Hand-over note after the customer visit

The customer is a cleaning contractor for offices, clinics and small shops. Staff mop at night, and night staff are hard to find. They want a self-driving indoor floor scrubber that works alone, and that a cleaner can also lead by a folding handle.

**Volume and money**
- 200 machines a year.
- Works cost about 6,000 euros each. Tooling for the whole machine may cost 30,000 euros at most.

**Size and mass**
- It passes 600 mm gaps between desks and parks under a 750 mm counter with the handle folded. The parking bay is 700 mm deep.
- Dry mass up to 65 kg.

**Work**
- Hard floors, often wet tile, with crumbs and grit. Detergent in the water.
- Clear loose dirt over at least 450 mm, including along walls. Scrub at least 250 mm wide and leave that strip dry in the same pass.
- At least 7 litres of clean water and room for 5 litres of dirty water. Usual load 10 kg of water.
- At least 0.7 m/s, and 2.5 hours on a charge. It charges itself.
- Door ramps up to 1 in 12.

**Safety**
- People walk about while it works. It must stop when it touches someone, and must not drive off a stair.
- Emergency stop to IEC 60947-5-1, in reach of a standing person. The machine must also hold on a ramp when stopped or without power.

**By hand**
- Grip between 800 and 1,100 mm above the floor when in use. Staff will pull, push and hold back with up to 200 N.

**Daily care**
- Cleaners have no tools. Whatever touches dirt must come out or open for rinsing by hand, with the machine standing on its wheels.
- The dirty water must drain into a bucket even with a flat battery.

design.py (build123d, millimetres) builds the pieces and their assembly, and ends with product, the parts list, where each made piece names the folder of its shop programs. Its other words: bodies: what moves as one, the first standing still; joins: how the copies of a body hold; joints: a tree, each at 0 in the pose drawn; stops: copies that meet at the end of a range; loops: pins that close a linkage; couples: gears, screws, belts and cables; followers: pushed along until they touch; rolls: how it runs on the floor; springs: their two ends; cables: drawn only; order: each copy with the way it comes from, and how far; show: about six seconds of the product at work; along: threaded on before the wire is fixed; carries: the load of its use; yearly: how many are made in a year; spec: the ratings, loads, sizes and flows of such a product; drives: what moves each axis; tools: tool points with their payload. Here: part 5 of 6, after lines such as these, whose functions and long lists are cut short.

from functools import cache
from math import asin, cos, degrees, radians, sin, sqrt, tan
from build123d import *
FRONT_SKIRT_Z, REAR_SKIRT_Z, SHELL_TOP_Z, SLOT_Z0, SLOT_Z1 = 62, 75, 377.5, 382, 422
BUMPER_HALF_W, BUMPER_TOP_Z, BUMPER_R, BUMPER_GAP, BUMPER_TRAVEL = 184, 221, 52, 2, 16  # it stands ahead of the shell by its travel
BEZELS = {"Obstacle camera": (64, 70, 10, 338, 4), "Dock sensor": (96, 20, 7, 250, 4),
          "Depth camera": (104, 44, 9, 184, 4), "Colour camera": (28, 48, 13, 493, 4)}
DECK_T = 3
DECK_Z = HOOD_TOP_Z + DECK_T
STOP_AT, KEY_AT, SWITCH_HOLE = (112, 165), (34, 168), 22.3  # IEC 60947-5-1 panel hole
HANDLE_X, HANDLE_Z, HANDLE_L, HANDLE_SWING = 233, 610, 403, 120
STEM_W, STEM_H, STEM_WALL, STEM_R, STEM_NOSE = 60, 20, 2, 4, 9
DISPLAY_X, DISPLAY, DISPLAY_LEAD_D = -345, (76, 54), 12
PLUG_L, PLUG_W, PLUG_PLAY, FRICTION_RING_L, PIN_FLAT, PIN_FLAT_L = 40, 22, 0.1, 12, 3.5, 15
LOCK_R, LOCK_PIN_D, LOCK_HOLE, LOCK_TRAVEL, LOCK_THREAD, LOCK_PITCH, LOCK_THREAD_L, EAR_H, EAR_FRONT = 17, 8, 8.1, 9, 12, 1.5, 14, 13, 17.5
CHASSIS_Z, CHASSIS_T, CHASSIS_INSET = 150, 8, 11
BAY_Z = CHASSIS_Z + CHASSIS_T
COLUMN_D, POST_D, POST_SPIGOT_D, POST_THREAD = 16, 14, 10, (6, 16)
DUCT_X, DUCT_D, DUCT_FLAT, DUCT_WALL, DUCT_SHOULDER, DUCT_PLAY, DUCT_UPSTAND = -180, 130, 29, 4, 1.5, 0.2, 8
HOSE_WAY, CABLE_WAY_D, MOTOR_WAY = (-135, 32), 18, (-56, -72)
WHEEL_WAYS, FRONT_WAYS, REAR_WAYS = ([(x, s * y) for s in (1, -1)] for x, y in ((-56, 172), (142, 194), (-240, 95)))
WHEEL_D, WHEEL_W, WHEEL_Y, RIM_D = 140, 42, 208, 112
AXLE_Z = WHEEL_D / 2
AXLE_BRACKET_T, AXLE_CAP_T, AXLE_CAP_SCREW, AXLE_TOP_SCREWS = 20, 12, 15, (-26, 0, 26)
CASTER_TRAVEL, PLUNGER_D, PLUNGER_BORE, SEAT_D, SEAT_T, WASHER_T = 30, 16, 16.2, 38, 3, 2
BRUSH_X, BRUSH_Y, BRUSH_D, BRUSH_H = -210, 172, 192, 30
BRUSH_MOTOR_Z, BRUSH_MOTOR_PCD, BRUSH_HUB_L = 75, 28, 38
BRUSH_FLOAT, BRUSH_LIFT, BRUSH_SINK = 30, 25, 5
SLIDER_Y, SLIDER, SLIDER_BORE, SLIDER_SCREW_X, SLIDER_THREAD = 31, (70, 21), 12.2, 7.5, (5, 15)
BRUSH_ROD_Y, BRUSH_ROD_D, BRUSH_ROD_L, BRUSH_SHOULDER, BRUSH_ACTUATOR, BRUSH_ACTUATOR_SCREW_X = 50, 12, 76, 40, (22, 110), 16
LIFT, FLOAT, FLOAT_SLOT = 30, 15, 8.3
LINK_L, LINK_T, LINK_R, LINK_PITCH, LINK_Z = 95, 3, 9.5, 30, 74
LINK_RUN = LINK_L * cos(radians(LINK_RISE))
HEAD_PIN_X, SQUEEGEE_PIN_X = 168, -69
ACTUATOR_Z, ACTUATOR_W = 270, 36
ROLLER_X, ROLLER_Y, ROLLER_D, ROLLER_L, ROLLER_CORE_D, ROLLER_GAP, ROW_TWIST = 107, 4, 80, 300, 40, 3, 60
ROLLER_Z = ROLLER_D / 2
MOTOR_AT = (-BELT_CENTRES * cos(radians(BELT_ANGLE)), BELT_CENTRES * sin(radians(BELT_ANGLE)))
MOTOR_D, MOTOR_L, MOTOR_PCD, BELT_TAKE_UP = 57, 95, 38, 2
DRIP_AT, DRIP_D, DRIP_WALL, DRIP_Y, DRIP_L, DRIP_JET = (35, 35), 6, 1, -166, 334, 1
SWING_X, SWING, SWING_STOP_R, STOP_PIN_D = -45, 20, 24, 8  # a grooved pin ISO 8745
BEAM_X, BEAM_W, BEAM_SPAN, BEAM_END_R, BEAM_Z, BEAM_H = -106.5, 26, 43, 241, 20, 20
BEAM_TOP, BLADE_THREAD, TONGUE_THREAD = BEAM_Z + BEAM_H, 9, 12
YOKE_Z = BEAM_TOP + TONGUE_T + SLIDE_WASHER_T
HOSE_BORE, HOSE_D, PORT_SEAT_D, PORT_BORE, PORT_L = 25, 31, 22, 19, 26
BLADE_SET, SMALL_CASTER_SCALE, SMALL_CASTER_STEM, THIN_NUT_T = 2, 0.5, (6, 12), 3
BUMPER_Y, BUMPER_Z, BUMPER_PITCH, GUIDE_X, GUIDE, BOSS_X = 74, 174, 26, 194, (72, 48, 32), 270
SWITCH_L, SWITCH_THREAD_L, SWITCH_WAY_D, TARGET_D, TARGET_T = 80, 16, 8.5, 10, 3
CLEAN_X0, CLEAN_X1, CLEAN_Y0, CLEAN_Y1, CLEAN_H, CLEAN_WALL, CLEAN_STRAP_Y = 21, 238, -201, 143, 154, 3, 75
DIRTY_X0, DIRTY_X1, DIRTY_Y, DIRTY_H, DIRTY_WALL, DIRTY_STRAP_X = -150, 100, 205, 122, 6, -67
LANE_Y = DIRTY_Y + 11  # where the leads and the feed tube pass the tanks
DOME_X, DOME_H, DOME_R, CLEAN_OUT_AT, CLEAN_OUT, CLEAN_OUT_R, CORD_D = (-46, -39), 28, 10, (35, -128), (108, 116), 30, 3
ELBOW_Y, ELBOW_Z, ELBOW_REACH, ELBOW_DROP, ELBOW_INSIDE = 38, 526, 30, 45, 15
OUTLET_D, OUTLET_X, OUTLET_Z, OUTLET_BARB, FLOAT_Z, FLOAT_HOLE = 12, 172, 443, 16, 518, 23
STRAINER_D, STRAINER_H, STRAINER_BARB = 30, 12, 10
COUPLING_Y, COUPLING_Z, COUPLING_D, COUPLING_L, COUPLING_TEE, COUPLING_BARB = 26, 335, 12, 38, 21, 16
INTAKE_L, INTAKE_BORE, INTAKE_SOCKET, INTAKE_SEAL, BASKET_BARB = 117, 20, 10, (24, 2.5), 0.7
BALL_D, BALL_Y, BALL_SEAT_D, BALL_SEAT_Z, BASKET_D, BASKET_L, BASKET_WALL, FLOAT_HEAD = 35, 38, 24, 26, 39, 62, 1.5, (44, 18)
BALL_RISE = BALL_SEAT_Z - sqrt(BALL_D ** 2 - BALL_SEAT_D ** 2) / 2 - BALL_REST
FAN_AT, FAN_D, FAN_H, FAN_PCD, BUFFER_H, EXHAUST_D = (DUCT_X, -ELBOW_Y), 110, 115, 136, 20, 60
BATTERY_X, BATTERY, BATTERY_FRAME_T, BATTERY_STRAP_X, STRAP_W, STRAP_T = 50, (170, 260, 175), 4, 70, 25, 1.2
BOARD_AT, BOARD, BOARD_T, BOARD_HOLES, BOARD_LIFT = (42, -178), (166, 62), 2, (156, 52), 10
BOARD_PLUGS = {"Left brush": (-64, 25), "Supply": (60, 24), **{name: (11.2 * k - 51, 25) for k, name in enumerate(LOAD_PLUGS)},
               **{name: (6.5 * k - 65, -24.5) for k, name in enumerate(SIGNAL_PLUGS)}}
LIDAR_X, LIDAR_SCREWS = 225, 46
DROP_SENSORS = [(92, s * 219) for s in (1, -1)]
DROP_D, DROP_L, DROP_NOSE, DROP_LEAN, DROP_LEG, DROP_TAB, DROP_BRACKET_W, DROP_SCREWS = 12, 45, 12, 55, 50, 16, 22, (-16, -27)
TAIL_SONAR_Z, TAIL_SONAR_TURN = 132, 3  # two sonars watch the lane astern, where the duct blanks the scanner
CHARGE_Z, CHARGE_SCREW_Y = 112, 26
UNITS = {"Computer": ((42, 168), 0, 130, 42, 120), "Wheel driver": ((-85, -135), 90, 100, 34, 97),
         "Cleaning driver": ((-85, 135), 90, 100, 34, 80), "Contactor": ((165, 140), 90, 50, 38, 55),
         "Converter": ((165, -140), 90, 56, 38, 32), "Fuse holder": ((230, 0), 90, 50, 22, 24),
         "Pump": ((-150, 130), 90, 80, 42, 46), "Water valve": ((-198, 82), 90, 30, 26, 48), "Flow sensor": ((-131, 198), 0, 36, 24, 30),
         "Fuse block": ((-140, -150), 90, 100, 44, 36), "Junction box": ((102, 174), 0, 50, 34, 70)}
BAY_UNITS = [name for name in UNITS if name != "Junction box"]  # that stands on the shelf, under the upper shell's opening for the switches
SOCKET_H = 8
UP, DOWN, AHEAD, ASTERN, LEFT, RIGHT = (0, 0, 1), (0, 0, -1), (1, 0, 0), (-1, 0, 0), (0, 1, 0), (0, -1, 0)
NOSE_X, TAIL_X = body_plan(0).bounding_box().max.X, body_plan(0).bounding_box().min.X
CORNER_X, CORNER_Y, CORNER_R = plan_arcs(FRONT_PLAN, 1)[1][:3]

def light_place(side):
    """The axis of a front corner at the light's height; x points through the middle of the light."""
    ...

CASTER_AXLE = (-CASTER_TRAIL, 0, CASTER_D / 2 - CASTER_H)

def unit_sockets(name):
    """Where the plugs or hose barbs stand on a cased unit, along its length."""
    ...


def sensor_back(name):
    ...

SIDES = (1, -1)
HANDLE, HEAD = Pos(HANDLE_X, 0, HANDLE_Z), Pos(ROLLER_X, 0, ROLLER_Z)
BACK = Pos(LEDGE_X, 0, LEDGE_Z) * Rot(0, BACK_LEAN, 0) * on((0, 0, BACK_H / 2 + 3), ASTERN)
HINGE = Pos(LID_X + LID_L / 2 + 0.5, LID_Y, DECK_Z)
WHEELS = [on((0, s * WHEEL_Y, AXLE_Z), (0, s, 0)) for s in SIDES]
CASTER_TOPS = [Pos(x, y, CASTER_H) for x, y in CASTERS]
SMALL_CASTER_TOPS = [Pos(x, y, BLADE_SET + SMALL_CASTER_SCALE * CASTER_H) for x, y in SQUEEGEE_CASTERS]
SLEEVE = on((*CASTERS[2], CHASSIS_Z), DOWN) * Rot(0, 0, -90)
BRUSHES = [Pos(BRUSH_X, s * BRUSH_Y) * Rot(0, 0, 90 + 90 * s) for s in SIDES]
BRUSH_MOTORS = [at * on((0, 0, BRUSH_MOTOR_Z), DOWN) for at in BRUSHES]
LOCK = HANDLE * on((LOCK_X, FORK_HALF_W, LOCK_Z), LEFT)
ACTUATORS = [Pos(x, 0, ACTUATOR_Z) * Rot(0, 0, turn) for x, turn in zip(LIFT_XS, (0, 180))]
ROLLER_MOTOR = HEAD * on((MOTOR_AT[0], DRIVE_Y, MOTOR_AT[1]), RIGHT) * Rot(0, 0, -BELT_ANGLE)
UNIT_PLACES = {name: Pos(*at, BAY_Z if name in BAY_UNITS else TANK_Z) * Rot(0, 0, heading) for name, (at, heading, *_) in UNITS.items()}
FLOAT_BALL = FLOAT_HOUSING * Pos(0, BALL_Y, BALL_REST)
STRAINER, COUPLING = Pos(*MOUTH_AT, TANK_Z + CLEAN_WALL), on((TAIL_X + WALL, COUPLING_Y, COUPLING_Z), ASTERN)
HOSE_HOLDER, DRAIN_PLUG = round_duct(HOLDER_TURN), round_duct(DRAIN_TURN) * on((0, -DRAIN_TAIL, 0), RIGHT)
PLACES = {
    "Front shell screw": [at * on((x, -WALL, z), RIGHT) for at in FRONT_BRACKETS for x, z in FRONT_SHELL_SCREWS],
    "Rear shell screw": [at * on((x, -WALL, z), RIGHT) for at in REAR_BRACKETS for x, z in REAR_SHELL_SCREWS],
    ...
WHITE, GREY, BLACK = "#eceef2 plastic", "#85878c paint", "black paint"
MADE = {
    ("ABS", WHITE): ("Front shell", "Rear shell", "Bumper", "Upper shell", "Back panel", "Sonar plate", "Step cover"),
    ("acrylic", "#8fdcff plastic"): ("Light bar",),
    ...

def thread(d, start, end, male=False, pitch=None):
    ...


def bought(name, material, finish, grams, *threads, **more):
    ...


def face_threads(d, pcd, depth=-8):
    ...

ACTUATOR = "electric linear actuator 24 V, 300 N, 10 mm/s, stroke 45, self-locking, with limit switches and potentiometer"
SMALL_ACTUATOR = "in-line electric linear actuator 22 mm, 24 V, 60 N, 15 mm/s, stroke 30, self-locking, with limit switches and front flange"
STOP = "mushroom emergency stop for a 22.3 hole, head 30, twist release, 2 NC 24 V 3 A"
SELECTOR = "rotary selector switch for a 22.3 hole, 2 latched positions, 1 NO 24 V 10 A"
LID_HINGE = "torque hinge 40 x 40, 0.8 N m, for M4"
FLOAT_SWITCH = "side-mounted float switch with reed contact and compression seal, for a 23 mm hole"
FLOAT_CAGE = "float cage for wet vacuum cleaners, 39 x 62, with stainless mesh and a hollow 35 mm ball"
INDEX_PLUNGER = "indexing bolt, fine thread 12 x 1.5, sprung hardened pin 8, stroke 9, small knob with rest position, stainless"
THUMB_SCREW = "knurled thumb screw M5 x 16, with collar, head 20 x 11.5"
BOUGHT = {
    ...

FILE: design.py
    "Bearing inner ring": {"bought": "BEARING 6001", "finish": "stainless steel"},
    "Bearing circlip": bought("bore circlip DIN 472 28 x 1.2, groove 29.4 x 1.3, stainless", "stainless spring steel 301", "stainless steel", 1.8, flexible=True),
    "Actuator": bought(ACTUATOR, "aluminium", "aluminium", 430),
    "Actuator rod": bought(ACTUATOR, "aluminium", "hard anodised aluminium", 50),
    "Brush actuator": bought(SMALL_ACTUATOR, "aluminium", "aluminium", 110),
    "Brush actuator rod": bought(SMALL_ACTUATOR, "aluminium", "hard anodised aluminium", 20, thread(6, (0, 0, 0), (0, 0, POST_THREAD[1]))),
    "Brush lift screw": bought("shoulder screw 8 x 40, M6, stainless, thread lock", "stainless steel", "stainless steel", 23, thread(6, (0, 0, 0), (0, 0, -11), True)),
    "Bush": bought("PTFE-lined bronze sleeve with flange, PAF 08055 P11 (bore 8, outside 10, length 5.5)", "phosphor bronze", "bronze", 2),
    "E-clip": {"bought": "DIN6799 6", "finish": "stainless steel"},
    "Clinch nut": {"bought": "CLINCH M5"},
    "Hinge nut": {"bought": "ISO10511 M4", "finish": "stainless steel"},
    "Caster washer": {"bought": "ISO7089 M10", "finish": "stainless steel"},
    "Swing stop pin": bought("grooved pin ISO 8745, 8 x 12, stainless", "stainless steel", "stainless steel", 4.7),
    **{name: bought(THUMB_SCREW, "stainless steel 303", "stainless steel", 16.2, thread(5, (0, 0, 0), (0, 0, -16), True)) for name in ("Tongue screw", "Idler screw")},
    "Lock body": bought(INDEX_PLUNGER, "stainless steel", "stainless steel", 20, thread(LOCK_THREAD, (0, 0, 0), (0, 0, -LOCK_THREAD_L), True, LOCK_PITCH)),
    "Lock plunger": bought(INDEX_PLUNGER, "stainless steel", "#85878c plastic", 20),
    "Friction ring": bought("tolerance ring for friction hinges, 8 x 10 x 12, slipping at 1.3 N m", "stainless spring steel 301", "stainless steel", 1),
    "Grommet": bought("sleeve grommet for an 18 mm hole, 10 long", "rubber EPDM", "black rubber", 1.8),
    "Tail grommet": bought("sleeve grommet for an 18 mm hole, 3 long", "rubber EPDM", "black rubber", 0.9),
    "Handle grommet": bought("sleeve grommet for a 23 mm hole, 12 long", "rubber EPDM", "black rubber", 2.5),
    "Swing pivot": bought("shoulder screw 8 x 6, M6, stainless, thread lock", "stainless steel", "stainless steel", 9, thread(6, (0, 0, 0), (0, 0, -9), True)),
    "Guide bush": bought("flanged composite bush 12 x 14 x 9, flange 20, PTFE-lined bronze", "phosphor bronze", "bronze", 4),
    "Guide clip": {"bought": "DIN6799 9", "finish": "stainless steel"},
    "Bumper target": {"bought": "MAGNET 10x3"},
    "Bumper switch": bought("Hall proximity switch M8 x 1, 5 V, switching 15 mm from its magnet", "brass", "nickel", 20, thread(8, (0, 0, 0), (0, 0, SWITCH_L), True, 1)),
    "Drop sensor": bought("time-of-flight drop sensor M12 x 1, 5 V, range 1000, pulse-width output", "brass", "nickel", 22, thread(DROP_D, (0, 0, 0), (0, 0, DROP_L), True)),
    "Bumper switch nut": bought("sensor lock nut, fine thread 8 x 1", "brass", "nickel", 3, thread(8, (0, 0, 0), (0, 0, 4), False, 1)),
    "Drop sensor nut": bought("sensor lock nut, fine thread 12 x 1", "brass", "nickel", 5, thread(12, (0, 0, 0), (0, 0, 4))),
    "Board standoff": bought("hexagon standoff M3 x 10, male-female", "stainless steel", "stainless steel", 2, thread(3, (0, 0, 0), (0, 0, -6), True),
                             thread(3, (0, 0, BOARD_LIFT), (0, 0, BOARD_LIFT - 8))),
    "Drip tube cap": bought("push-on end cap for 6 mm tube", "rubber EPDM", "black rubber", 1),
    "Battery": bought("LiFePO4 battery 25.6 V 40 Ah, with protection board (BMS) and thermistor", "ABS", "#1d3f73 plastic", 9000),
    "Battery strap": bought("webbing strap 25 x 1000 with cam buckle", "polyester fabric", "black fabric", 55),
    "Clean tank strap": bought("webbing strap 25 x 900 with cam buckle", "polyester fabric", "black fabric", 50),
    "Dirty tank strap": bought("webbing strap 25 x 1200 with cam buckle", "polyester fabric", "black fabric", 62),
    "Suction motor": bought("brushless bypass suction fan 24 V 250 W, 15 kPa, with its driver", "aluminium", "grey paint", 1250),
    "Fan buffer": bought("rubber buffer mount 20 x 20 M6, stud and tapped hole", "rubber NR", "black rubber", 20, thread(6, (0, 0, 0), (0, 0, -8), True),
                         thread(6, (0, 0, BUFFER_H), (0, 0, BUFFER_H - 9))),
    "Air hose": bought("suction hose 25 x 31, polyurethane", "TPU", "grey plastic", 55),
    "Exhaust hose": bought("suction hose 25 x 31, polyurethane, cut 118 long", "TPU", "grey plastic", 35),
    "Tank elbow": bought("weld-in tank elbow for 25 mm hose", "HDPE", "grey plastic", 24),
    "Drain outlet": bought("weld-in floor elbow for 25 mm hose", "HDPE", "grey plastic", 21),
    "Drain hose": bought("drain hose 25 x 31, soft", "rubber EPDM", "black rubber", 110),
    "Hose clip": bought("ear clip for 31 mm hose, stainless", "stainless steel", "stainless steel", 5),
    "Drain plug": bought("plug for 25 mm drain hose", "PP", "black plastic", 12),
    "Tank lid seal": bought("O-ring 120 x 3, 40 Shore A", "rubber EPDM", "black rubber", 3.2),
    "Tank foot": {"bought": "FOOT 20x10"},
    "Intake seal": {"bought": "ORING 24x2.5", "material": "rubber EPDM"},
    "Float basket": bought(FLOAT_CAGE, "PP", "white plastic", 9),
    "Float ball": bought(FLOAT_CAGE, "PP", "white plastic", 5),
    "Exhaust sleeve": bought("closed-cell foam tube 60 x 9, cut 26 long", "foam", "black rubber", 3),
    "Floor seal": bought("self-adhesive EPDM foam tape 8 x 8, soft", "foam", "black rubber", 14),
    "Tank outlet": bought("spin-weld tank outlet with two barbs, for 6 x 8 tube", "HDPE", "grey plastic", 1.5),
    "Feed strainer": bought("weighted foot strainer 30 mm, stainless mesh, for 6 x 8 tube", "stainless steel", "stainless steel", 32),
    "Drain coupling": bought("self-closing panel coupling with tee for 6 x 8 tube, fine thread 12 x 1", "acetal (POM)", "grey plastic", 7,
                             thread(COUPLING_D, (0, 0, 0), (0, 0, 12), True)),
    "Coupling nut": bought("panel lock nut, fine thread 12 x 1", "brass", "nickel", 5, thread(COUPLING_D, (0, 0, 0), (0, 0, 4))),
    "Float switch": bought(FLOAT_SWITCH, "PP", "black plastic", 21),
    "Float switch seal": bought(FLOAT_SWITCH, "rubber NBR", "black rubber", 4),
    "Tank cap": bought("push-in tank plug 52 mm", "rubber EPDM", "blue rubber", 20),
    "Lidar": bought("360 degree lidar scanner 5 V 2 W, 25 m", "PC", "#15151a plastic", 150, *face_threads(3, LIDAR_SCREWS * sqrt(2), 8)),
    "Sonar": bought("ultrasonic sensor 40 kHz, 5 V, sealed, for a 20 mm hole", "ABS", "#a9abb0 plastic", 10),
    "Tail sonar": bought("ultrasonic sensor 40 kHz, 5 V, 70 degree cone, range 30 to 3000, sealed, for a 20 mm hole", "ABS", "#a9abb0 plastic", 10),
    "Rear range sensor": bought("infrared range sensor 5 V, sealed, for a 20 mm hole", "ABS", "black plastic", 6),
    "Dock receiver": bought("infrared docking receiver 5 V, sealed, for a 20 mm hole", "PC", "#08080c plastic", 7),
    "LED strip": bought("flexible LED strip potted in polyurethane, blue, 24 V 1.5 W, 120 long", "TPU", "#8fdcff plastic", 8),
    "Charging contacts": bought("docking contact block 30 V 20 A, two plates, with ideal diode", "PBT-GF30 V0", "dark grey plastic", 55,
                                *[thread(4, (s * CHARGE_SCREW_Y, 0, 0), (s * CHARGE_SCREW_Y, 0, 8)) for s in SIDES]),
    **{f"{name} collar": bought(text, "zinc", "chrome", 25, thread(22, (0, 0, 0), (0, 0, -13), True, 1.5)) for name, text in (("Emergency stop", STOP), ("Power switch", SELECTOR))},
    **{f"{name} contacts": bought(text, "PA6", "grey plastic", 32, thread(22, (0, 0, -DECK_T), (0, 0, -14), False, 1.5))
       for name, text in (("Emergency stop", STOP), ("Power switch", SELECTOR))},
    "Emergency stop button": bought(STOP, "PA6", "#c8202c plastic", 9),
    "Power switch knob": bought(SELECTOR, "PA6", "black plastic", 8),
    "Fixed hinge leaf": bought(LID_HINGE, "zinc", GREY, 35),
    "Moving hinge leaf": bought(LID_HINGE, "zinc", GREY, 27),
    "Display": bought("touch display 3.5 inch, USB, 5 V 1 W", "glass", "#dfe6ff plastic", 45),
    "Grip": bought("handlebar grip 22 x 115", "rubber", "black rubber", 45),
    "Bar plug": bought("bar end plug for 22 x 2 tube", "TPE", "#b03048 plastic", 4),
    "Handle rest": {"bought": "FOOT 20x4"},
}
PIECES = {name: {"folder": name.lower().replace(" ", "_"), "material": material, "finish": finish} for (material, finish), names in MADE.items() for name in names}


def of(name, *numbers):
    """Copies of a piece by number, or all of them."""
    return [f"{name}-{k}" for k in numbers or range(1, len(PLACES[name]) + 1)]


def first(*names):
    return [f"{name}-1" for name in names]


def pair(name, k):
    return of(name, 2 * k - 1, 2 * k)


def pins(*numbers):
    """Link pins with their clips."""
    return [copy for k in numbers for copy in of("Link pin", k) + pair("E-clip", k)]


def link(k):
    return of("Lift link", k) + of("Bush", *range(4 * k - 3, 4 * k + 1))


HANDS, CASTER_NAMES, LIFTS = {1: "left", 2: "right"}, {1: "left caster", 2: "right caster", 3: "rear caster"}, {1: "head", 2: "squeegee"}
BODIES = {
    "frame": ["Chassis-1"],
    **{f"{hand} wheel": of("Hub motor rotor", k) + of("Tyre", k) for k, hand in HANDS.items()},
    "rear plunger": first("Caster plunger", "Spring seat", "Caster spring", "Caster washer") + of("Caster stem", 3) + of("Caster screw", 3),
    **{f"{name} fork": of("Caster fork", k) for k, name in CASTER_NAMES.items()},
    **{f"{name} wheel": of("Caster wheel", k) for k, name in CASTER_NAMES.items()},
    **{f"{hand} brush rod": of("Brush actuator rod", k) + of("Brush lift screw", k) for k, hand in HANDS.items()},
    **{f"{hand} brush carrier": [f"Brush {name}-{k}" for name in ("bracket", "slider", "motor")] + pair("Brush bracket screw", k)
                                + of("Brush motor screw", *range(4 * k - 3, 4 * k + 1)) for k, hand in HANDS.items()},
    **{f"{hand} brush": [f"{name}-{k}" for name in ("Brush motor shaft", "Brush hub", "Hub set screw", "Brush ring", "Side brush")] + pair("Brush pin", k) for k, hand in HANDS.items()},
    **{f"{name} lower link": link(2 * k - 1) for k, name in LIFTS.items()},
    **{f"{name} upper link": link(2 * k) for k, name in LIFTS.items()},
    **{f"{name} actuator": of("Actuator", k) + of("Actuator pin", k) + pair("E-clip", 9 + k) for k, name in LIFTS.items()},
    **{f"{name} rod": of("Actuator rod", k) for k, name in LIFTS.items()},
    "head carrier": first("Roller shroud", "Drive plate", "End frame", "Idler plate", "Head yoke", "Tray holder", "Debris tray", "Drip tube", "Drip tube cap")
                    + first("Roller motor", "Belt", "Belt guard") + of("Idler screw") + of("Bearing circlip")
                    + pair("Bearing housing", 1) + pair("Bearing outer ring", 1) + of("Housing screw") + of("Roller motor screw, thread lock") + of("Guard screw") + pins(1, 3),
    "roller": first("Roller brush", "Drive stub", "Idler stub", "Roller pulley") + pair("Bearing inner ring", 1) + of("Pulley set screw", 2),
    "roller rotor": first("Roller motor shaft", "Motor pulley", "Pulley set screw"),
    "squeegee carrier": first("Squeegee yoke") + of("Bush", 19) + pins(5, 7),
    "squeegee": first("Squeegee beam", "Squeegee tongue", "Slide washer", "Swing pivot", "Swing stop pin", "Suction port", "Front blade", "Rear blade", "Front blade band", "Rear blade band")
                + of("Blade screw") + of("Tongue screw") + of("End flap") + of("Flap screw") + first("Squeegee arm") + of("Arm screw")
                + of("Squeegee caster stem", *CASTER_NAMES) + of("Squeegee caster nut", *CASTER_NAMES),
    **{f"squeegee {name} {member}": of(f"Squeegee caster {member}", k) for k, name in CASTER_NAMES.items() for member in ("fork", "wheel")},
    "handle": first("Handle stem", "Handlebar", "Upper handle cover", "Lower handle cover", "Display", "Handle rest") + of("Grip") + of("Bar plug") + of("Cover screw")
              + of("Bush", 17, 18) + pair("Stem plug", 1) + of("Friction ring"),
    "handle lock": first("Lock plunger"),
    "float ball": first("Float ball"),
    "lid": first("Lid", "Moving hinge leaf") + pair("Hinge screw", 2) + pair("Hinge nut", 2),
    "bumper": first("Bumper", "Lower bumper rail", "Upper bumper rail", "Depth camera bezel", "Depth camera") + pair("Sensor screw", 3) + pair("Bumper upright", 1)
              + of("Bumper boss") + of("Bumper pin") + of("Guide clip") + of("Bumper target"),
    "stop button": first("Emergency stop button"),
    "power knob": first("Power switch knob"),
}
JOINS = [
    *[[f"{name} bezel-1", f"{shell}-1", "glue"] for name, shell in zip(BEZELS, ("Front shell", "Front shell", "Bumper", "Upper shell"))],
    *[[f"{name}-{k}", host if host[-1].isdigit() else f"{host}-{k}", how] for k in HANDS for name, host, how in (
        ("Light bar", "Front shell-1", "glue"), ("LED strip", "Light bar", "glue"), ("Sonar plate", "Front shell-1", "glue"), ("Pod window", "Rear shell-1", "glue"),
        ("Rear range sensor", "Rear shell-1", "glue"), ("Bumper boss", "Bumper upright", "glue"), ("Bumper pin", "Bumper upright", "press"),
        ("Bumper upright", "Lower bumper rail-1", "weld"), ("Bumper upright", "Upper bumper rail-1", "weld"),  # TIG
        ("Bumper target", "Bumper boss", "glue"), ("Grip", "Handlebar-1", "press"), ("Bar plug", "Handlebar-1", "press"),
        ("Bearing outer ring", "Bearing housing", "press"), ("Bearing circlip", "Bearing housing", "snap"), ("Tank elbow", "Dirty water tank-1", "weld"),
        ("Stem plug", "Handle stem-1", "glue"), ("Friction ring", "Stem plug", "press"), ("Dock receiver", "Rear shell-1", "glue"),
        ("Brush ring", "Brush hub", "press"), ("Brush ring", "Side brush", "press"))],  # the brush is pulled off by hand to be rinsed
    *[[copy, shell, "glue"] for name, shell in (("Sonar", "Front shell-1"), ("Tail sonar", "Rear shell-1")) for copy in of(name)],  # bedded in sealant
    *[[rail, "Bumper-1", "glue"] for rail in first("Lower bumper rail", "Upper bumper rail")],  # elastic polyurethane, with a bead on both sides
    ["Drop window-1", "Front shell-1", "glue"], ["Step cover-1", "Deck-1", "glue"],
    *[[bush, link(k)[0], "press"] for k in range(1, 5) for bush in link(k)[1:]],
    *[[bush, "Handle stem-1", "press"] for bush in of("Bush", 17, 18)],
    *[[f"Bush-{16 + k}", f"Stem plug-{k}", "press"] for k in HANDS],
    *[[bush, f"Bumper guide-{k}", "press"] for k in HANDS for bush in pair("Guide bush", k)],
    *[[nut, f"Link hanger-{k}", "press"] for k in LIFTS for nut in pair("Clinch nut", k)],
    *[[pin, f"Brush hub-{k}", "press"] for k in HANDS for pin in pair("Brush pin", k)],
    *[[copy, "Roller shroud-1", "weld"] for copy in first("Drive plate", "End frame", "Head yoke", "Tray holder")],  # TIG
    *[["Drip tube-1", copy, "weld"] for copy in first("Drive plate", "End frame")],  # TIG
    ["Handlebar-1", "Handle stem-1", "weld"],  # TIG
    ["Bearing inner ring-1", "Drive stub-1", "press"], ["Bearing inner ring-2", "Idler stub-1", "press"],
    ["Bush-19", "Squeegee yoke-1", "press"], ["Swing stop pin-1", "Squeegee tongue-1", "press"], ["Suction port-1", "Squeegee beam-1", "glue"],
    ["Drip tube cap-1", "Drip tube-1", "press"],
    ["Debris tray-1", "Tray holder-1", "snap"],  # a drawer with two ramped detents: a hand pulls it out to empty it
    ["Back panel-1", "Back plate-1", "glue"], ["Display-1", "Handle stem-1", "glue"], ["Handle rest-1", "Handle stem-1", "glue"],
    ["Drain outlet-1", "Dirty water tank-1", "weld"], ["Tank outlet-1", "Clean water tank-1", "weld"], ["Air intake-1", "Tank elbow-2", "weld"],
    ["Inlet diffuser-1", "Tank elbow-1", "weld"], ["Intake seal-1", "Air intake-1", "press"], ["Intake seal-1", "Float housing-1", "press"],
    ["Float basket-1", "Float housing-1", "snap"],
    ["Drain hose-1", "Drain outlet-1", "press"], ["Hose clip-1", "Drain hose-1", "clamp"], ["Drain plug-1", "Drain hose-1", "press"],
    ["Hose holder-1", "Drain hose-1", "snap"], ["Exhaust sleeve-1", "Chassis-1", "glue"], ["Tail grommet-1", "Rear shell-1", "press"],
    ["Floor seal-1", "Slot floor-1", "glue"], ["Slot duct-1", "Slot floor-1", "glue"], ["Slot duct-1", "Tank shelf-1", "glue"],  # tape and sealant
    ["Float switch seal-1", "Dirty water tank-1", "press"],  # the switch's own nut swells it in the hole
    ["Deck spine-1", "Upper shell-1", "glue"], ["Handle grommet-1", "Deck spine-1", "press"], *[[copy, "Chassis-1", "press"] for copy in of("Grommet")],
    # Cap and lid are pulled by hand to fill and rinse
    ["Tank cap-1", "Clean water tank-1", "press"], ["Tank lid seal-1", "Tank lid-1", "press"], ["Tank lid seal-1", "Dirty water tank-1", "press"],
    ["Air hose-1", "Suction motor-1", "press"], ["Air hose-1", "Tank elbow-2", "press"], ["Exhaust hose-1", "Suction motor-1", "press"],
    ["Feed strainer-1", "Clean water tank-1", "rests"], *[[foot, "Tank shelf-1", "glue"] for foot in of("Tank foot")],
    # The straps are drawn tight in their cam buckles
    *[[f"{band}-1", f"{name}-1", "tie"] for band, names in (("Battery strap", ("Battery", "Chassis")), ("Clean tank strap", ("Clean water tank", "Tank shelf")),
                                                           ("Dirty tank strap", ("Dirty water tank", "Tank shelf"))) for name in names],
]


def joint(name, parent, child, at, axis, travel=None, kind="hinge", **more):
    return {"name": name, "type": kind, "on": parent, "moves": child, "at": list(at), "axis": list(axis), **({"range": travel} if travel else {}), **more}


def lift_joints(name, x):
    upper = LINK_Z + LINK_PITCH
    return [joint(f"{name} float", "frame", f"{name} actuator", (x, 0, ACTUATOR_Z), UP, {"slide": [0, 2 * FLOAT]}, "turn-slide", about=LEFT, holds_by="load"),
            joint(f"{name} lift", f"{name} actuator", f"{name} rod", (x, 0, CHASSIS_Z + 20), UP, [-FLOAT, LIFT], "slide", after={f"{name} float.slide": 0}),
            joint(f"{name} lower link", "frame", f"{name} lower link", (x + LINK_RUN, 0, LINK_Z + LIFT / 2), LEFT),
            joint(f"{name} upper link", "frame", f"{name} upper link", (x + LINK_RUN, 0, upper + LIFT / 2), LEFT),
            joint(f"{name} level", f"{name} upper link", f"{name} carrier", (x, 0, upper), LEFT)]


def brush_joints(k):
    name, at = f"{HANDS[k]} brush", BRUSHES[k - 1]
    return [joint(f"{name} lift", "frame", f"{name} rod", (at * Pos(0, BRUSH_ROD_Y, BAY_Z)).position, UP, [-BRUSH_SINK, BRUSH_LIFT], "slide"),
            joint(f"{name} float", "frame", f"{name} carrier", (at * Pos(0, SLIDER_Y, BRUSH_MOTOR_Z)).position, UP, [-BRUSH_SINK, BRUSH_FLOAT], "slide"),
            joint(name, f"{name} carrier", name, BRUSH_MOTORS[k - 1].position, UP)]


JOINTS = [
    *[joint(f"{hand} wheel", "frame", f"{hand} wheel", WHEELS[k - 1].position, LEFT) for k, hand in HANDS.items()],
    joint("rear plunger", "frame", "rear plunger", SLEEVE.position, UP, [0, CASTER_TRAVEL], "slide"),
    *[joint(f"{name} swivel", "frame" if k in HANDS else "rear plunger", f"{name} fork", CASTER_TOPS[k - 1].position, UP) for k, name in CASTER_NAMES.items()],
    *[joint(f"{name} wheel", f"{name} fork", f"{name} wheel", (CASTER_TOPS[k - 1] * Pos(CASTER_AXLE)).position, LEFT) for k, name in CASTER_NAMES.items()],
    *brush_joints(1), *brush_joints(2),
    *lift_joints("head", HEAD_PIN_X), *lift_joints("squeegee", SQUEEGEE_PIN_X),
    joint("roller", "head carrier", "roller", HEAD.position, LEFT),
    joint("roller rotor", "head carrier", "roller rotor", ROLLER_MOTOR.position, LEFT),
    joint("squeegee swing", "squeegee carrier", "squeegee", (SWING_X, 0, YOKE_Z), UP, [-SWING, SWING], holds_by="load"),  # it trails, and its hose centres it
    *[joint(f"squeegee {name} swivel", "squeegee", f"squeegee {name} fork", at.position, UP) for name, at in zip(CASTER_NAMES.values(), SMALL_CASTER_TOPS)],
    *[joint(f"squeegee {name} wheel", f"squeegee {name} fork", f"squeegee {name} wheel", at.position + Vector(CASTER_AXLE) * SMALL_CASTER_SCALE, LEFT)
      for name, at in zip(CASTER_NAMES.values(), SMALL_CASTER_TOPS)],
    # The rings' 2.6 N m hold the handle's own 2.2 at any angle
    joint("handle", "frame", "handle", HANDLE.position, LEFT, [0, HANDLE_SWING], holds_by=first("Friction ring", "Handle pin"), after={"handle lock": LOCK_TRAVEL}),
    joint("handle lock", "frame", "handle lock", LOCK.position, LEFT, [0, LOCK_TRAVEL], "slide", holds_by=first("Lock body", "Lock plunger")),
    joint("float ball", "frame", "float ball", FLOAT_BALL.position, UP, [0, BALL_RISE], "slide", holds_by="load"),
    # The lid is used to 100 degrees; its hinge has no stop there and would fold further
    joint("lid", "frame", "lid", (HINGE * Pos(0, 0, 5.5)).position, LEFT, [0, 100], holds_by=first("Fixed hinge leaf", "Moving hinge leaf")),
    joint("bumper", "frame", "bumper", (GUIDE_X, 0, BUMPER_Z), ASTERN, [0, BUMPER_TRAVEL], "slide"),
    joint("stop button", "frame", "stop button", (*STOP_AT, DECK_Z + 12), DOWN, [0, 5], "slide", holds_by=first("Emergency stop collar", "Emergency stop button")),
    joint("power knob", "frame", "power knob", (*KEY_AT, DECK_Z + 12), UP, [0, 90], holds_by=first("Power switch collar", "Power switch knob")),
]
DRIVES = [
    # 110 rpm on 140 mm wheels is 0.8 m/s
    *[{"joint": f"{hand} wheel", "by": of("Hub motor stator", k) + of("Hub motor rotor", k), "rated": 6, "peak": 12, "speed": 660, "brake": True} for k, hand in HANDS.items()],
    *[{"joint": f"{hand} brush", "by": of("Brush motor", k) + of("Brush motor shaft", k), "rated": 0.6, "peak": 1.2, "speed": 720} for k, hand in HANDS.items()],
    # 0.5 N m through 60 : 15 teeth, less a tenth for belt and seals, at 600 rpm
    {"joint": "roller", "by": first("Roller motor", "Roller motor shaft"), "rated": 1.8, "peak": 2.7, "speed": 3600},
    *[{"joint": f"{name} lift", "by": of("Actuator", k) + of("Actuator rod", k), "rated": 300, "peak": 300, "speed": 10} for k, name in LIFTS.items()],
    *[{"joint": f"{hand} brush lift", "by": of("Brush actuator", k) + of("Brush actuator rod", k), "rated": 60, "peak": 60, "speed": 15} for k, hand in HANDS.items()],
]


def plug(name, k, across=0):
    return (UNIT_PLACES[name] * Pos(unit_sockets(name)[k], across, UNITS[name][4] + SOCKET_H)).position


def header(name):
    return Vector(*BOARD_AT, BAY_Z + BOARD_LIFT + BOARD_T) + Vector(BOARD_PLUGS[name])


def cable(d, finish, points, start="frame", moving=1):
    """A cable along straight runs with rounded corners. Its first points ride on the body start."""
    points = [Vector(p) for p in points]
    runs = [b - a for a, b in zip(points, points[1:])]
    ways = [run.normalized() for run in runs]
    needs = [0, *[tan(radians(a.get_angle(b) / 2)) for a, b in zip(ways, ways[1:])], 0]
    through = [(0, points[0], ways[0])]
    for k in range(1, len(runs)):
        back = needs[k] * min(5 * d, 0.97 * runs[k - 1].length / (needs[k - 1] + needs[k]), 0.97 * runs[k].length / (needs[k] + needs[k + 1]))
        through += [(k, points[k] - ways[k - 1] * back, ways[k - 1]), (k, points[k] + ways[k] * back, ways[k])]
    through.append((len(points), points[-1], ways[-1]))
    return {"d": d, "finish": finish, "through": [[start if k < moving else "frame", [round(v, 2) for v in p], [round(v, 4) for v in way]] for k, p, way in through]}

def over(z, start, *rest):
    """Up from start, across at height z by way of any further points, and down to the last."""
    start, *rest = (Vector(p) for p in (start, *rest))
    return [start, *[(p.X, p.Y, z) for p in (start, *rest)], rest[-1]]


def level(*points):
    """Across at the first point's height, and down to the last."""
    return over(Vector(points[0]).Z, *points)[1:]


def down_duct(lane, target, *by):
    """From the junction box back along the tanks' left side, down the duct, and across the bay."""
    x, y, z = DUCT_X - 32 - 6 * lane, -14 + 3 * lane, 490 - 9 * lane
    (box_x, box_y), _, _, width, _ = UNITS["Junction box"]
    return [(box_x, box_y + width / 2, z), (box_x, LANE_Y, z), (-110, LANE_Y, z), (DUCT_X - 20, 160, z), (x, y, z),
            *level((x, y, 350 + 5 * lane), (x, -72), *by, target)]


def to_junction(k, *points):
    """A lead of the upper shell or the deck, and down into its socket."""
    return [*points[:-1], *level(points[-1], plug("Junction box", k))]


def drop_lead(k, way, z, *by):
    """From a rear drop sensor, up through the chassis."""
    at = PLACES["Drop sensor"][k - 1]
    return [at.position, (at * Pos(0, 0, -24)).position, *over(z, (way[0] + 5, way[1], 132), *by, header(f"Drop {k}"))]


def sonar_lead(at, k):
    tail, turn = ((at * Pos(0, 0, -depth)).position for depth in (16, 34))
    return level(tail, turn, header(f"Sonar {k}")) if at.position.Y < 0 else [tail, *over(342 + 4 * k, turn, header(f"Sonar {k}"))]


# Supply, all of it:
#   25.6 V: battery -> 50 A fuse -> contactor box -> fuse block, which gets the plus before and behind the contactor, and the minus.
#     All of these are single cores of 10 mm2, 7 across.
#   Before the contactor: charging contacts (20 A, 25 A fuse, two single cores of 6 mm2; their diode keeps them dead off the dock),
#     and the power switch (10 A fuse, 2 x 1 mm2).
#   24 V motor rail behind the contactor: wheel driver (2 x 15 A peak, 30 A fuse, two single cores of 6 mm2) -> hub motors with their encoders;
#     cleaning driver (20 A fuse, 2 x 2.5 mm2) -> roller motor with its Hall lines (10 A), the head's and the squeegee's actuator with their potentiometers
#     (2 A each) and the side brushes' two (0.3 A each); suction fan (11 A, 15 A fuse, 2 x 1.5 mm2).
#   24 V, 3.5 A to the control board (5 A fuse): low-side switches for the side brushes (0.7 A each, with resettable fuses), pump, water valve
#     and wheel brakes (2 x 0.3 A), all fed from the motor rail, and for the lights and the contactor's coil, fed from the power switch.
#   One contact of the stop button lies in series with the contactor's coil and the other with the brakes' coils: it cuts every drive,
#     lets the brakes fall in, and leaves the computer running. They fall in too when the supply fails.
#   12 V, 8 A from the converter, behind the power switch: computer -> USB to the lidar, three cameras, dock sensor, dock receivers and display;
#     CAN to both drivers.
#   5 V, 0.5 A on the control board: its controller and, each on its own input, six sonars, two range sensors (analogue), six drop sensors (one that
#     sends no pulses counts as a drop), two bumper switches, the flow sensor, which stops pump and roller when the clean water fails, and the float
#     switch, which stops fan and pump when the dirty tank is full. Two lines go out: the fan's speed, and the wheel driver's quick stop.
# The leads of the stop button, power switch, colour camera and display end in keyed plugs on the junction box, and the display's is plugged at
# its other end too. Those of the lower shells have 300 mm to spare, tied up in the bay, so they are plugged with the shell drawn off
PLUS, POWER, SIGNAL, TUBE = "red rubber", "black rubber", "grey plastic", "white plastic"
POLES = ((PLUS, -1), (POWER, 1))
AXLE_END_Y = WHEEL_Y - 1 - AXLE_BRACKET_T
TERMINALS = [(BATTERY_X + 60, y, BAY_Z + BATTERY[2] + SOCKET_H) for y in (-40, 40)]
FAN_LEADS = [Vector(*FAN_AT, 230) + Vector(38, 0).rotate(Axis.Z, angle) for angle in (-62, -6)]
CABLES = [
    cable(7, PLUS, over(368, TERMINALS[0], plug("Fuse holder", 0))),
    cable(7, PLUS, over(262, plug("Fuse holder", 1), plug("Contactor", 0, -4))),
    cable(7, POWER, over(368, TERMINALS[1], plug("Contactor", 0, 4))),
    *[cable(7, finish, over(350, plug("Contactor", 1, 4 * s), plug("Fuse block", 3, 4 * s))) for finish, s in POLES],
    cable(7, PLUS, over(358, plug("Contactor", 2), plug("Fuse block", 4))),
    *[cable(5.5, finish, over(292, plug("Fuse block", 5, 4 * s), plug("Wheel driver", 3, 4 * s))) for finish, s in POLES],
    cable(9, POWER, over(318, plug("Fuse block", 6), (-112, -60), plug("Cleaning driver", 3))),
    cable(7, POWER, level(FAN_LEADS[0], plug("Fuse block", 7))),
    cable(3, SIGNAL, level(FAN_LEADS[1], (-44, -52), (-44, -160), header("Fan"))),
    cable(6, POWER, over(300, plug("Fuse block", 1, -4), plug("Converter", 0, 4))),
    cable(6, POWER, over(278, plug("Fuse block", 0), header("Supply"))),
    cable(3, POWER, over(342, plug("Contactor", 3), (150, -150), header("Supply"))),
    cable(4, POWER, over(362, plug("Converter", 1), (150, 100), plug("Computer", 7))),
    *[cable(5.5, finish, [(TAIL_X, 3 * s, CHARGE_Z), (TAIL_X + 23 + 3 * s, 3 * s, CHARGE_Z), (REAR_WAYS[1][0] - 1 + 3 * s, -50, CHARGE_Z),
                          *over(250, (REAR_WAYS[1][0] - 1, REAR_WAYS[1][1] + 3 * s, CHARGE_Z), (-215, -150), plug("Fuse block", 2, 4 * s))]) for finish, s in POLES],
    *[cable(6, POWER, [(0, s * AXLE_END_Y, AXLE_Z), (0, s * 165, AXLE_Z), *over(z, (x, y, 115), plug("Wheel driver", k))])
      for s, (x, y), z, k in zip(SIDES, WHEEL_WAYS, (334, 312), (1, 2))],
    *[cable(3, POWER, [(0, s * AXLE_END_Y, AXLE_Z + 5), (0, s * 168, AXLE_Z + 5), *over(z, (x + 5, y, 118), header(name))])
      for s, (x, y), z, name in zip(SIDES, WHEEL_WAYS, (354, 215), ("Left brake", "Right brake"))],
    cable(3, SIGNAL, over(282, plug("Wheel driver", 0, -4), header("Halt"))),
    cable(6, POWER, [(ROLLER_X + MOTOR_AT[0] - MOTOR_D / 2, MOTOR_WAY[1], ROLLER_Z + MOTOR_AT[1]),
                     *over(285, (*MOTOR_WAY, ROLLER_Z + MOTOR_AT[1]), (-42, 10), plug("Cleaning driver", 2))], "head carrier"),
    *[cable(4, POWER, [(at * Pos(28, s * 14, -60)).position, *over(z, (at * Pos(28, s * 34, -60)).position, plug("Cleaning driver", k))], f"{name} actuator")
      for at, s, name, z, k in zip(ACTUATORS, SIDES, LIFTS.values(), (346, 275), (1, 0))],
    cable(4, POWER, over(345, (BRUSH_X, BRUSH_Y, BRUSH_MOTOR_Z + 96), (-110, 90), header("Left brush")), "left brush carrier"),
    cable(4, POWER, over(285, (BRUSH_X, -BRUSH_Y, BRUSH_MOTOR_Z + 96), header("Right brush")), "right brush carrier"),
    *[cable(3, POWER, over(z, (at * Pos(0, 0, BRUSH_ACTUATOR[1])).position, *by, plug("Cleaning driver", k)))
      for at, z, by, k in zip(PLACES["Brush actuator"], (290, 326), ([], [(-120, -60)]), (7, 6))],
    *[cable(3, POWER, over(z, (UNIT_PLACES[name] * Pos(0, 10, UNITS[name][4])).position, (-120, 75), header(name)))
      for name, z in (("Pump", 340), ("Water valve", 350))],
    cable(3, SIGNAL, over(358, (UNIT_PLACES["Flow sensor"] * Pos(0, 8, UNITS["Flow sensor"][4])).position, header("Flow"))),
    *[cable(3, POWER, [(light_place(s) * Pos(CORNER_R - 4, 0)).position, *over(356, (light_place(s) * Pos(CORNER_R - 22, 0)).position, header(name))])
      for s, name in zip(SIDES, ("Left light", "Right light"))],
    cable(3, SIGNAL, over(305, plug("Computer", 0, 4), plug("Cleaning driver", 5))),
    cable(3, SIGNAL, over(322, plug("Cleaning driver", 4), plug("Wheel driver", 0, 4))),
    cable(3, SIGNAL, over(364, plug("Computer", 0, -4), header("Host"))),
    cable(4, SIGNAL, [(LIDAR_X, 0, SLOT_Z0), *level((LIDAR_X, 0, 354), plug("Computer", 6))]),
    cable(4, SIGNAL, level((sensor_back("Obstacle camera"), 0, BEZELS["Obstacle camera"][3]), (240, 0), (160, 150), plug("Computer", 5))),
    *[cable(4, SIGNAL, [(sensor_back(name), 0, z), (248, 0, z), *over(top, (248, y, z + 50), plug("Computer", k))], body)
      for name, body, y, top, k in (("Dock sensor", "frame", 12, 347, 4), ("Depth camera", "bumper", 24, 342, 3)) for z in [BEZELS[name][3]]],
    *[cable(3, SIGNAL, sonar_lead(at, k)) for k, at in enumerate(PLACES["Sonar"], 1)],
    *[cable(3, SIGNAL, [(at * Pos(0, 0, -16)).position, (at * Pos(0, 0, -27)).position, *over(z, (-260, s * 128, TAIL_SONAR_Z), *by, header(f"Sonar {k}"))])
      for at, s, z, by, k in zip(PLACES["Tail sonar"], SIDES, (360, 320), ([(-100, 90)], []), (5, 6))],
    *[cable(3, SIGNAL, over(372 if y > 0 else 235, (x, y, BAY_Z + 12), header(f"Drop {k}"))) for k, (x, y) in enumerate(DROP_SENSORS, 1)],
    *[cable(3, SIGNAL, [at.position, *level((at * Pos(0, 0, -40)).position, (170, s * 70), header(f"Drop {k}"))])
      for at, s, k in zip(PLACES["Drop sensor"][2:], SIDES, (3, 4))],
    cable(3, SIGNAL, drop_lead(5, REAR_WAYS[0], 364, (-100, 90))),
    cable(3, SIGNAL, drop_lead(6, REAR_WAYS[1], 330)),
    *[cable(3, SIGNAL, [(at * Pos(0, 0, -16)).position, *over(z, (at * Pos(0, 0, -30)).position, (-235, 110), plug("Computer", 1, 4 * s))])
      for at, s, z in zip(PLACES["Dock receiver"], SIDES, (310, 315))],
    *[cable(3, SIGNAL, [(at * Pos(0, 0, SWITCH_L)).position, *over(288 + 4 * k, (at * Pos(0, 0, SWITCH_L + 10)).position, (140, -160), header(f"Bumper {k}"))])
      for k, at in enumerate(PLACES["Bumper switch"], 1)],
    *[cable(3, SIGNAL, [(at * Pos(0, -10, 8)).position, (at * Pos(0, -55, 8)).position, *over(z, (-245, s * 125, 190), *by, header(f"Range {k}"))])
      for at, s, z, by, k in zip(PLACES["Rear range sensor"], SIDES, (368, 325), ([(-100, 90)], []), HANDS)],
    cable(5, POWER, to_junction(1, (STOP_AT[0], STOP_AT[1] + 19, 570), (STOP_AT[0], LANE_Y, 570), (-10, LANE_Y, 570), (-10, LANE_Y, 528), (70, LANE_Y, 528))),
    cable(6, POWER, to_junction(0, (KEY_AT[0], KEY_AT[1] + 19, 562), (KEY_AT[0], LANE_Y - 8, 562), (160, 195, 578), (160, 195, 536))),
    cable(4, SIGNAL, to_junction(3, (sensor_back("Colour camera"), 0, 493), (244, 0, 493), (244, 130, 493), (205, 165, 522))),
    cable(4, POWER, down_duct(0, header("Stop button"))),
    cable(6, POWER, down_duct(1, plug("Fuse block", 1, 4))),
    *[cable(4, SIGNAL, down_duct(lane, plug("Computer", 2, across), (-130, -72))) for lane, across in ((2, 4), (3, -4))],
    cable(3, POWER, down_duct(4, header("Brake stop"))),
    *[cable(1.5, SIGNAL, [(DIRTY_X0 - 18, y, FLOAT_Z), (x, y, FLOAT_Z), *level((x, y, 372), (x, -72), header("Level") + Vector(0, pin))])
      for x, y, pin in ((DUCT_X - 24, -4, -1), (DUCT_X - 27, 4, 1))],
    cable(3, SIGNAL, to_junction(2, (HANDLE_X + DISPLAY_X, 0, HANDLE_Z + STEM_H / 2), (HANDLE_X + DISPLAY_X, 0, HANDLE_Z - 2), (HANDLE_X - 30, 0, HANDLE_Z + 6),
                                 (HANDLE_X + 12, 0, HANDLE_Z + 6), (HANDLE_X + 12, 0, 530), (244, 130, 530), (205, 165, 530)), "handle", 3),
    # The cap's cord, with slack to lift the cap alone
    cable(1.5, TUBE, [(STRAINER * Pos(x, 0, z)).position for x, z in ((0, STRAINER_H), (0, 30), (70, 60), (70, 90), (0, 125), (0, CLEAN_H - CLEAN_WALL))]),
    # Water: strainer -> tank outlet -> drain coupling's tee -> pump -> flow sensor -> valve -> drip tube.
    # Air: squeegee -> hose -> diffuser -> dirty tank -> float cage -> intake -> fan -> exhaust hose -> floor.
    cable(8, TUBE, [(OUTLET_X, CLEAN_Y1 - OUTLET_BARB, OUTLET_Z), (OUTLET_X, 95, OUTLET_Z), (70, 50, OUTLET_Z - 5), (205, -30, OUTLET_Z - 7),
                    *[(STRAINER * Pos(x, 0, STRAINER_H / 2)).position for x in (65, STRAINER_D / 2 + STRAINER_BARB)]]),
    cable(8, TUBE, [(OUTLET_X, CLEAN_Y1 + OUTLET_BARB, OUTLET_Z), (OUTLET_X, 204, OUTLET_Z), (90, LANE_Y, OUTLET_Z), (-115, LANE_Y, OUTLET_Z),
                    (-197, 165, OUTLET_Z), (-219, COUPLING_Y, OUTLET_Z), (-219, COUPLING_Y, COUPLING_Z), (COUPLING * Pos(0, 0, -COUPLING_L)).position]),
    cable(8, TUBE, level(*[(COUPLING * Pos(-out, 0, -COUPLING_TEE)).position for out in (COUPLING_BARB, 60)], plug("Pump", 0))),
    cable(8, TUBE, over(242, plug("Pump", 1), plug("Flow sensor", 1))),
    cable(8, TUBE, over(256, plug("Flow sensor", 0), plug("Water valve", 1))),
    cable(8, TUBE, [(ROLLER_X + DRIP_AT[0], DRIP_Y, ROLLER_Z + DRIP_AT[1]),
                    *over(322, (FRONT_WAYS[1][0] - 1, FRONT_WAYS[1][1], ROLLER_Z + DRIP_AT[1]), (-118, -140), (-110, 80), plug("Water valve", 0))], "head carrier"),
    cable(HOSE_D, POWER, [(BEAM_X, 0, BEAM_TOP + PORT_L), (BEAM_X, 0, 105), (DUCT_X + 30, 50, 185), (DUCT_X, ELBOW_Y + 4, 300),
                          (DUCT_X, ELBOW_Y, 370), (DUCT_X, ELBOW_Y, ELBOW_Z - ELBOW_DROP)], "squeegee"),
]


def put(copies, way, travel=40):
    return {"put": [copies] if isinstance(copies, str) else copies, "from": [round(v, 6) for v in Vector(way)], "travel": travel}


def fit(name, *numbers, travel=25, sense=1, axis="z_axis"):
    """Steps that bring copies in along their own axes."""
    ways = {}
    for copy in of(name, *numbers):
        way = getattr(PLACES[name][int(copy.rpartition("-")[2]) - 1], axis).direction * sense
        ways.setdefault(tuple(round(v, 6) + 0 for v in way), []).append(copy)
    return [put(copies, way, travel) for way, copies in ways.items()]


def group(name, start, steps, way, travel):
    return [{"group": name, "steps": [{"put": [start] if isinstance(start, str) else start}, *steps]}, put(f"@{name}", way, travel)]


def clip_on(*numbers):
    return fit("E-clip", *[n for k in numbers for n in (2 * k - 1, 2 * k)], travel=10, sense=-1, axis="y_axis")


def pin_up(*numbers):
    return [put(of("Link pin", *numbers), RIGHT, 100), *clip_on(*numbers)]


def bushed_link(k):
    return group(f"link {k}", f"Lift link-{k}", fit("Bush", *range(4 * k - 3, 4 * k + 1), sense=-1, travel=8), UP, 80)


def lift_steps(k):
    return [*bushed_link(2 * k - 1), *pin_up(4 * k - 3),
            *group(f"hanger {k}", f"Link hanger-{k}", fit("Clinch nut", 2 * k - 1, 2 * k), UP, 90), *pin_up(4 * k - 2),
            *bushed_link(2 * k), *pin_up(4 * k)]


def sensor_steps(name):
    k = list(BEZELS).index(name) + 1
    return group(name, f"{name} bezel-1", [put(f"{name}-1", AHEAD), *fit("Sensor screw", 2 * k - 1, 2 * k)], AHEAD, 45)


def drop_sensors(*numbers):
    return [*fit("Drop sensor", *numbers, sense=-1, travel=40), *fit("Drop sensor nut", *numbers)]


def caster(k, kind="Caster"):
    return [f"{kind} {name}-{k}" for name in ("stem", "fork", "wheel")]


def small_caster_steps(k):
    return group(f"squeegee caster {k}", caster(k, "Squeegee caster"), [put(f"Squeegee caster nut-{k}", UP)], DOWN, 50)


def bearing_steps(k, stub, out):
    rings = of("Bearing outer ring", k) + of("Bearing inner ring", k)
    return group(f"bearing {k}", f"Bearing housing-{k}", [put(copies, -Vector(out)) for copies in (rings, of("Bearing circlip", k), stub)], out, 60)


HEAD_STEPS = [
    put("Drive plate-1", RIGHT), put("End frame-1", LEFT), put("Drip tube-1", RIGHT, 350), put("Head yoke-1", AHEAD), put("Tray holder-1", AHEAD),
    put("Drip tube cap-1", LEFT), {"put": first("Roller motor", "Roller motor shaft"), "path": [[0, 35, 0], [-60, 0, 60]]}, *fit("Roller motor screw, thread lock"),
    *bearing_steps(1, "Drive stub-1", RIGHT), *fit("Housing screw", 1, 2), put("Roller brush-1", LEFT, ROLLER_L + 20),
    *group("idler", "Idler plate-1", [*bearing_steps(2, "Idler stub-1", LEFT), *fit("Housing screw", 3, 4)], LEFT, 30), *fit("Idler screw"),
    put(first("Motor pulley", "Roller pulley"), RIGHT), *fit("Pulley set screw", travel=10),
    {"put": ["Belt-1"], "in_place": "wound"},  # endless: it is slipped on with the motor slid in, and then tensioned
    put("Belt guard-1", RIGHT), *fit("Guard screw"), *lift_steps(1),
]
SQUEEGEE_STEPS = [
    put("Suction port-1", UP), put("Front blade-1", AHEAD), put("Front blade band-1", AHEAD), put("Rear blade-1", ASTERN), put("Rear blade band-1", ASTERN), *fit("Blade screw"),
    *fit("End flap"), *fit("Flap screw"), put("Squeegee arm-1", UP), *fit("Arm screw"), *small_caster_steps(3),
    *group("tongue", "Squeegee tongue-1", [put("Swing stop pin-1", UP), *small_caster_steps(1), *small_caster_steps(2)], UP, 50),
    *fit("Tongue screw"), put("Slide washer-1", UP),
    *group("yoke", "Squeegee yoke-1", fit("Bush", 19, sense=-1), UP, 40), put("Swing pivot-1", UP, 80), *lift_steps(2),
]
BUMPER_STEPS = [
    *group("bumper frame", "Lower bumper rail-1", [put(pair("Bumper upright", 1), UP), put("Upper bumper rail-1", UP),
                                                   *fit("Bumper pin"), *fit("Bumper boss"), *fit("Bumper target")], ASTERN, 100),
    *sensor_steps("Depth camera"), put(pair("Bumper spring", 1), ASTERN, 125),
    *[step for k in HANDS for step in group(f"guide {k}", f"Bumper guide-{k}", [
        *fit("Guide bush", 2 * k - 1, 2 * k, sense=-1), *fit("Bumper switch", k, travel=80), *fit("Bumper switch nut", k, travel=15)], ASTERN, 85)],
    *fit("Guide clip", travel=15, sense=-1, axis="y_axis"),
]
DIRTY_TANK_STEPS = [
    *group("inlet", "Tank elbow-1", [put("Inlet diffuser-1", AHEAD)], ASTERN, 70), *group("air elbow", "Tank elbow-2", [put("Air intake-1", AHEAD)], ASTERN, 150),
    *fit("Drain outlet"), put(first("Float switch", "Float switch seal"), ASTERN, 80),
    {"group": "float cage", "steps": [{"put": ["Float housing-1"]}, put("Intake seal-1", ASTERN, 10), put(first("Float basket", "Float ball"), DOWN)]},
    {"put": ["@float cage"], "path": [[INTAKE_SOCKET + 1, 0, 0], [0, CLEAN_OUT_AT[1] + ELBOW_Y - BALL_Y / 2, 0], [30, 0, 0], [0, 0, 100]]},
    *group("tank lid", "Tank lid-1", [put("Tank lid seal-1", DOWN, 15)], UP, 25),
]
SHELF_STEPS = [
    put(pair("Front deck post", 1) + pair("Rear deck post", 1), UP), *fit("Post screw"), put("Junction box-1", UP), *fit("Junction screw"), *fit("Tank foot", sense=-1),
    *group("dirty tank", "Dirty water tank-1", DIRTY_TANK_STEPS, UP, 200), {"put": ["Dirty tank strap-1"], "in_place": "tied"},
    *group("drain hose", "Drain hose-1", [put("Hose clip-1", AHEAD), put("Drain plug-1", DRAIN_PLUG.z_axis.direction)], ASTERN, 40),
    put("Hose holder-1", -HOSE_HOLDER.x_axis.direction, 50), *fit("Holder screw"),
]
ORDER = [
    {"put": ["Chassis-1"]},
    put(of("Column", *range(1, 7)), UP), *fit("Column screw"), *fit("Grommet", sense=-1),
    put(pair("Drop bracket", 2), DOWN), *fit("Drop bracket screw", 5, 6, 7, 8), *drop_sensors(1, 2, 5, 6),
    *group("head", "Roller shroud-1", HEAD_STEPS, DOWN, 160), *fit("Hanger screw", 1, 2),
    *group("squeegee", "Squeegee beam-1", SQUEEGEE_STEPS, DOWN, 160), *fit("Hanger screw", 3, 4),
    put(of("Actuator mast", 1, 2, 3, 4), UP), *fit("Mast screw"),
    *[put(of("Actuator", k) + of("Actuator rod", k), UP, 200) for k in LIFTS], put(pair("Actuator pin", 1), RIGHT, 60), *clip_on(10, 11), *pin_up(3, 7),
    put(pair("Axle bracket", 1), DOWN, 160), *fit("Axle bracket screw"),
    *[put([f"{name}-{k}" for name in ("Hub motor stator", "Wheel brake", "Hub motor rotor", "Tyre")], DOWN, 150) for k in HANDS],
    put(pair("Axle cap", 1), DOWN, 70), *fit("Axle cap screw"),
    put("Caster sleeve-1", DOWN, 160), *fit("Sleeve screw"), put("Caster spring-1", DOWN, 160),
    *group("plunger", "Caster plunger-1", [put("Spring seat-1", DOWN), put(caster(3), DOWN)], DOWN, 170),
    *fit("Caster washer"), put(pair("Caster post", 1), DOWN, 160), *fit("Caster screw", travel=30), *[put(caster(k), DOWN, 90) for k in HANDS],
    *[step for k in HANDS for step in group(f"brush drive {k}", f"Brush bracket-{k}", [
        put(of("Brush motor", k) + of("Brush motor shaft", k), UP, 110), *fit("Brush motor screw", *range(4 * k - 3, 4 * k + 1)),
        put(f"Brush slider-{k}", UP), *fit("Brush bracket screw", 2 * k - 1, 2 * k),         *group(f"brush hub {k}", f"Brush hub-{k}", [*fit("Brush pin", 2 * k - 1, 2 * k), put(f"Brush ring-{k}", DOWN, 10)], DOWN, 40), *fit("Hub set screw", k),
        *fit("Brush post", 2 * k - 1, 2 * k, travel=55)], DOWN, 180)], *fit("Brush post screw"),
    *[put(of("Brush actuator", k) + of("Brush actuator rod", k), UP, 60) for k in HANDS], *fit("Brush actuator screw"), *fit("Brush lift screw", travel=55),
    put(pair("Front shell bracket", 1) + of("Rear shell bracket", 1, 2, 3), UP), *fit("Bracket screw"),
    *group("bumper", "Bumper-1", BUMPER_STEPS, AHEAD, 150), *fit("Guide screw", travel=45),
    put("Battery frame-1", UP, 240), *fit("Battery frame screw"), put(first(*BAY_UNITS), UP, 240), *fit("Unit screw, thread lock"),
    *fit("Board standoff"), put("Control board-1", UP, 240), *fit("Board screw"),
    *fit("Fan buffer"), put("Exhaust sleeve-1", UP), *group("fan", "Suction motor-1", [put("Exhaust hose-1", DOWN)], UP, 240),
    *fit("Fan screw"), put("Air hose-1", UP, 100),
    put("Battery-1", UP, 240), {"put": ["Battery strap-1"], "in_place": "tied"},
    *group("slot floor", "Slot floor-1", [put("Lidar-1", UP), *fit("Lidar screw"), {"put": ["Floor seal-1"], "in_place": "wound"},
                                          put(pair("Drop bracket", 1), DOWN), *fit("Drop bracket screw", 1, 2, 3, 4), *drop_sensors(3, 4)], UP, 140),
    put(of("Slot post", *range(1, 7)) + ["Slot duct-1"], UP, 140),
    *group("shelf", "Tank shelf-1", SHELF_STEPS, UP, 140), *fit("Shelf screw", travel=70), *fit("Front shelf screw", travel=70),
    *group("clean tank", "Clean water tank-1", [*fit("Tank outlet"), put("Feed strainer-1", UP, 170), *fit("Tank cap")], UP, 200),
    {"put": ["Clean tank strap-1"], "in_place": "tied"},
    # The junction box's leads and the hoses go down the duct now, while the bay is open all round; the rear shell's are plugged before the front goes on
    *group("rear shell", "Rear shell-1", [*fit("Rear range sensor", sense=-1), *fit("Pod window"), *fit("Dock receiver"), put("Tail grommet-1", AHEAD),
                                          *fit("Tail sonar"), *fit("Drain coupling", sense=-1), *fit("Coupling nut"),
                                          put("Charging contacts-1", ASTERN), *fit("Contact screw")], ASTERN, 300),
    *fit("Rear shell screw"),
    *group("front shell", "Front shell-1", [
        *sensor_steps("Obstacle camera"), *sensor_steps("Dock sensor"), put("Drop window-1", AHEAD), *fit("Sonar plate"), *fit("Sonar"),
        *[step for k, s in zip(HANDS, SIDES) for out in [light_place(s).x_axis.direction] for step in (put(f"Light bar-{k}", out), put(f"LED strip-{k}", -out))]], AHEAD, 350),
    *fit("Front shell screw"),
    *group("upper shell", "Upper shell-1", [
        put("Deck spine-1", DOWN, 200), put("Handle grommet-1", DOWN), *sensor_steps("Colour camera"),
        *group("back", "Back plate-1", [put("Back panel-1", BACK.z_axis.direction)], BACK.z_axis.direction, 100), *fit("Back screw")], UP, 200),
    *fit("Fork spacer"),
    *group("deck", "Deck-1", [
        put(first("Emergency stop collar", "Emergency stop button"), UP), put(first("Power switch collar", "Power switch knob"), UP),
        put(first("Emergency stop contacts", "Power switch contacts"), DOWN), put("Step cover-1", UP),
        put(first("Fixed hinge leaf", "Moving hinge leaf"), UP), *fit("Hinge screw", 1, 2), *fit("Hinge nut", 1, 2),
        put("Lid-1", DOWN), *fit("Hinge screw", 3, 4), *fit("Hinge nut", 3, 4)], Vector(UP).rotate(Axis.Y, 8), 120),
    *fit("Deck screw"), put("Handle fork-1", UP), *fit("Fork screw", travel=55), *fit("Heel screw"),
    *group("handle", "Handle stem-1", [
        put("Handlebar-1", ASTERN), *[step for k in HANDS for step in group(f"plug {k}", f"Stem plug-{k}", fit("Friction ring", k), AHEAD, PLUG_L + 5)],
        *fit("Bush", 17, 18, sense=-1), put("Display-1", UP), put("Upper handle cover-1", UP), put("Lower handle cover-1", DOWN),
        *fit("Cover screw", travel=45), *fit("Grip", travel=120), *fit("Bar plug"), put("Handle rest-1", DOWN)], UP, 80),
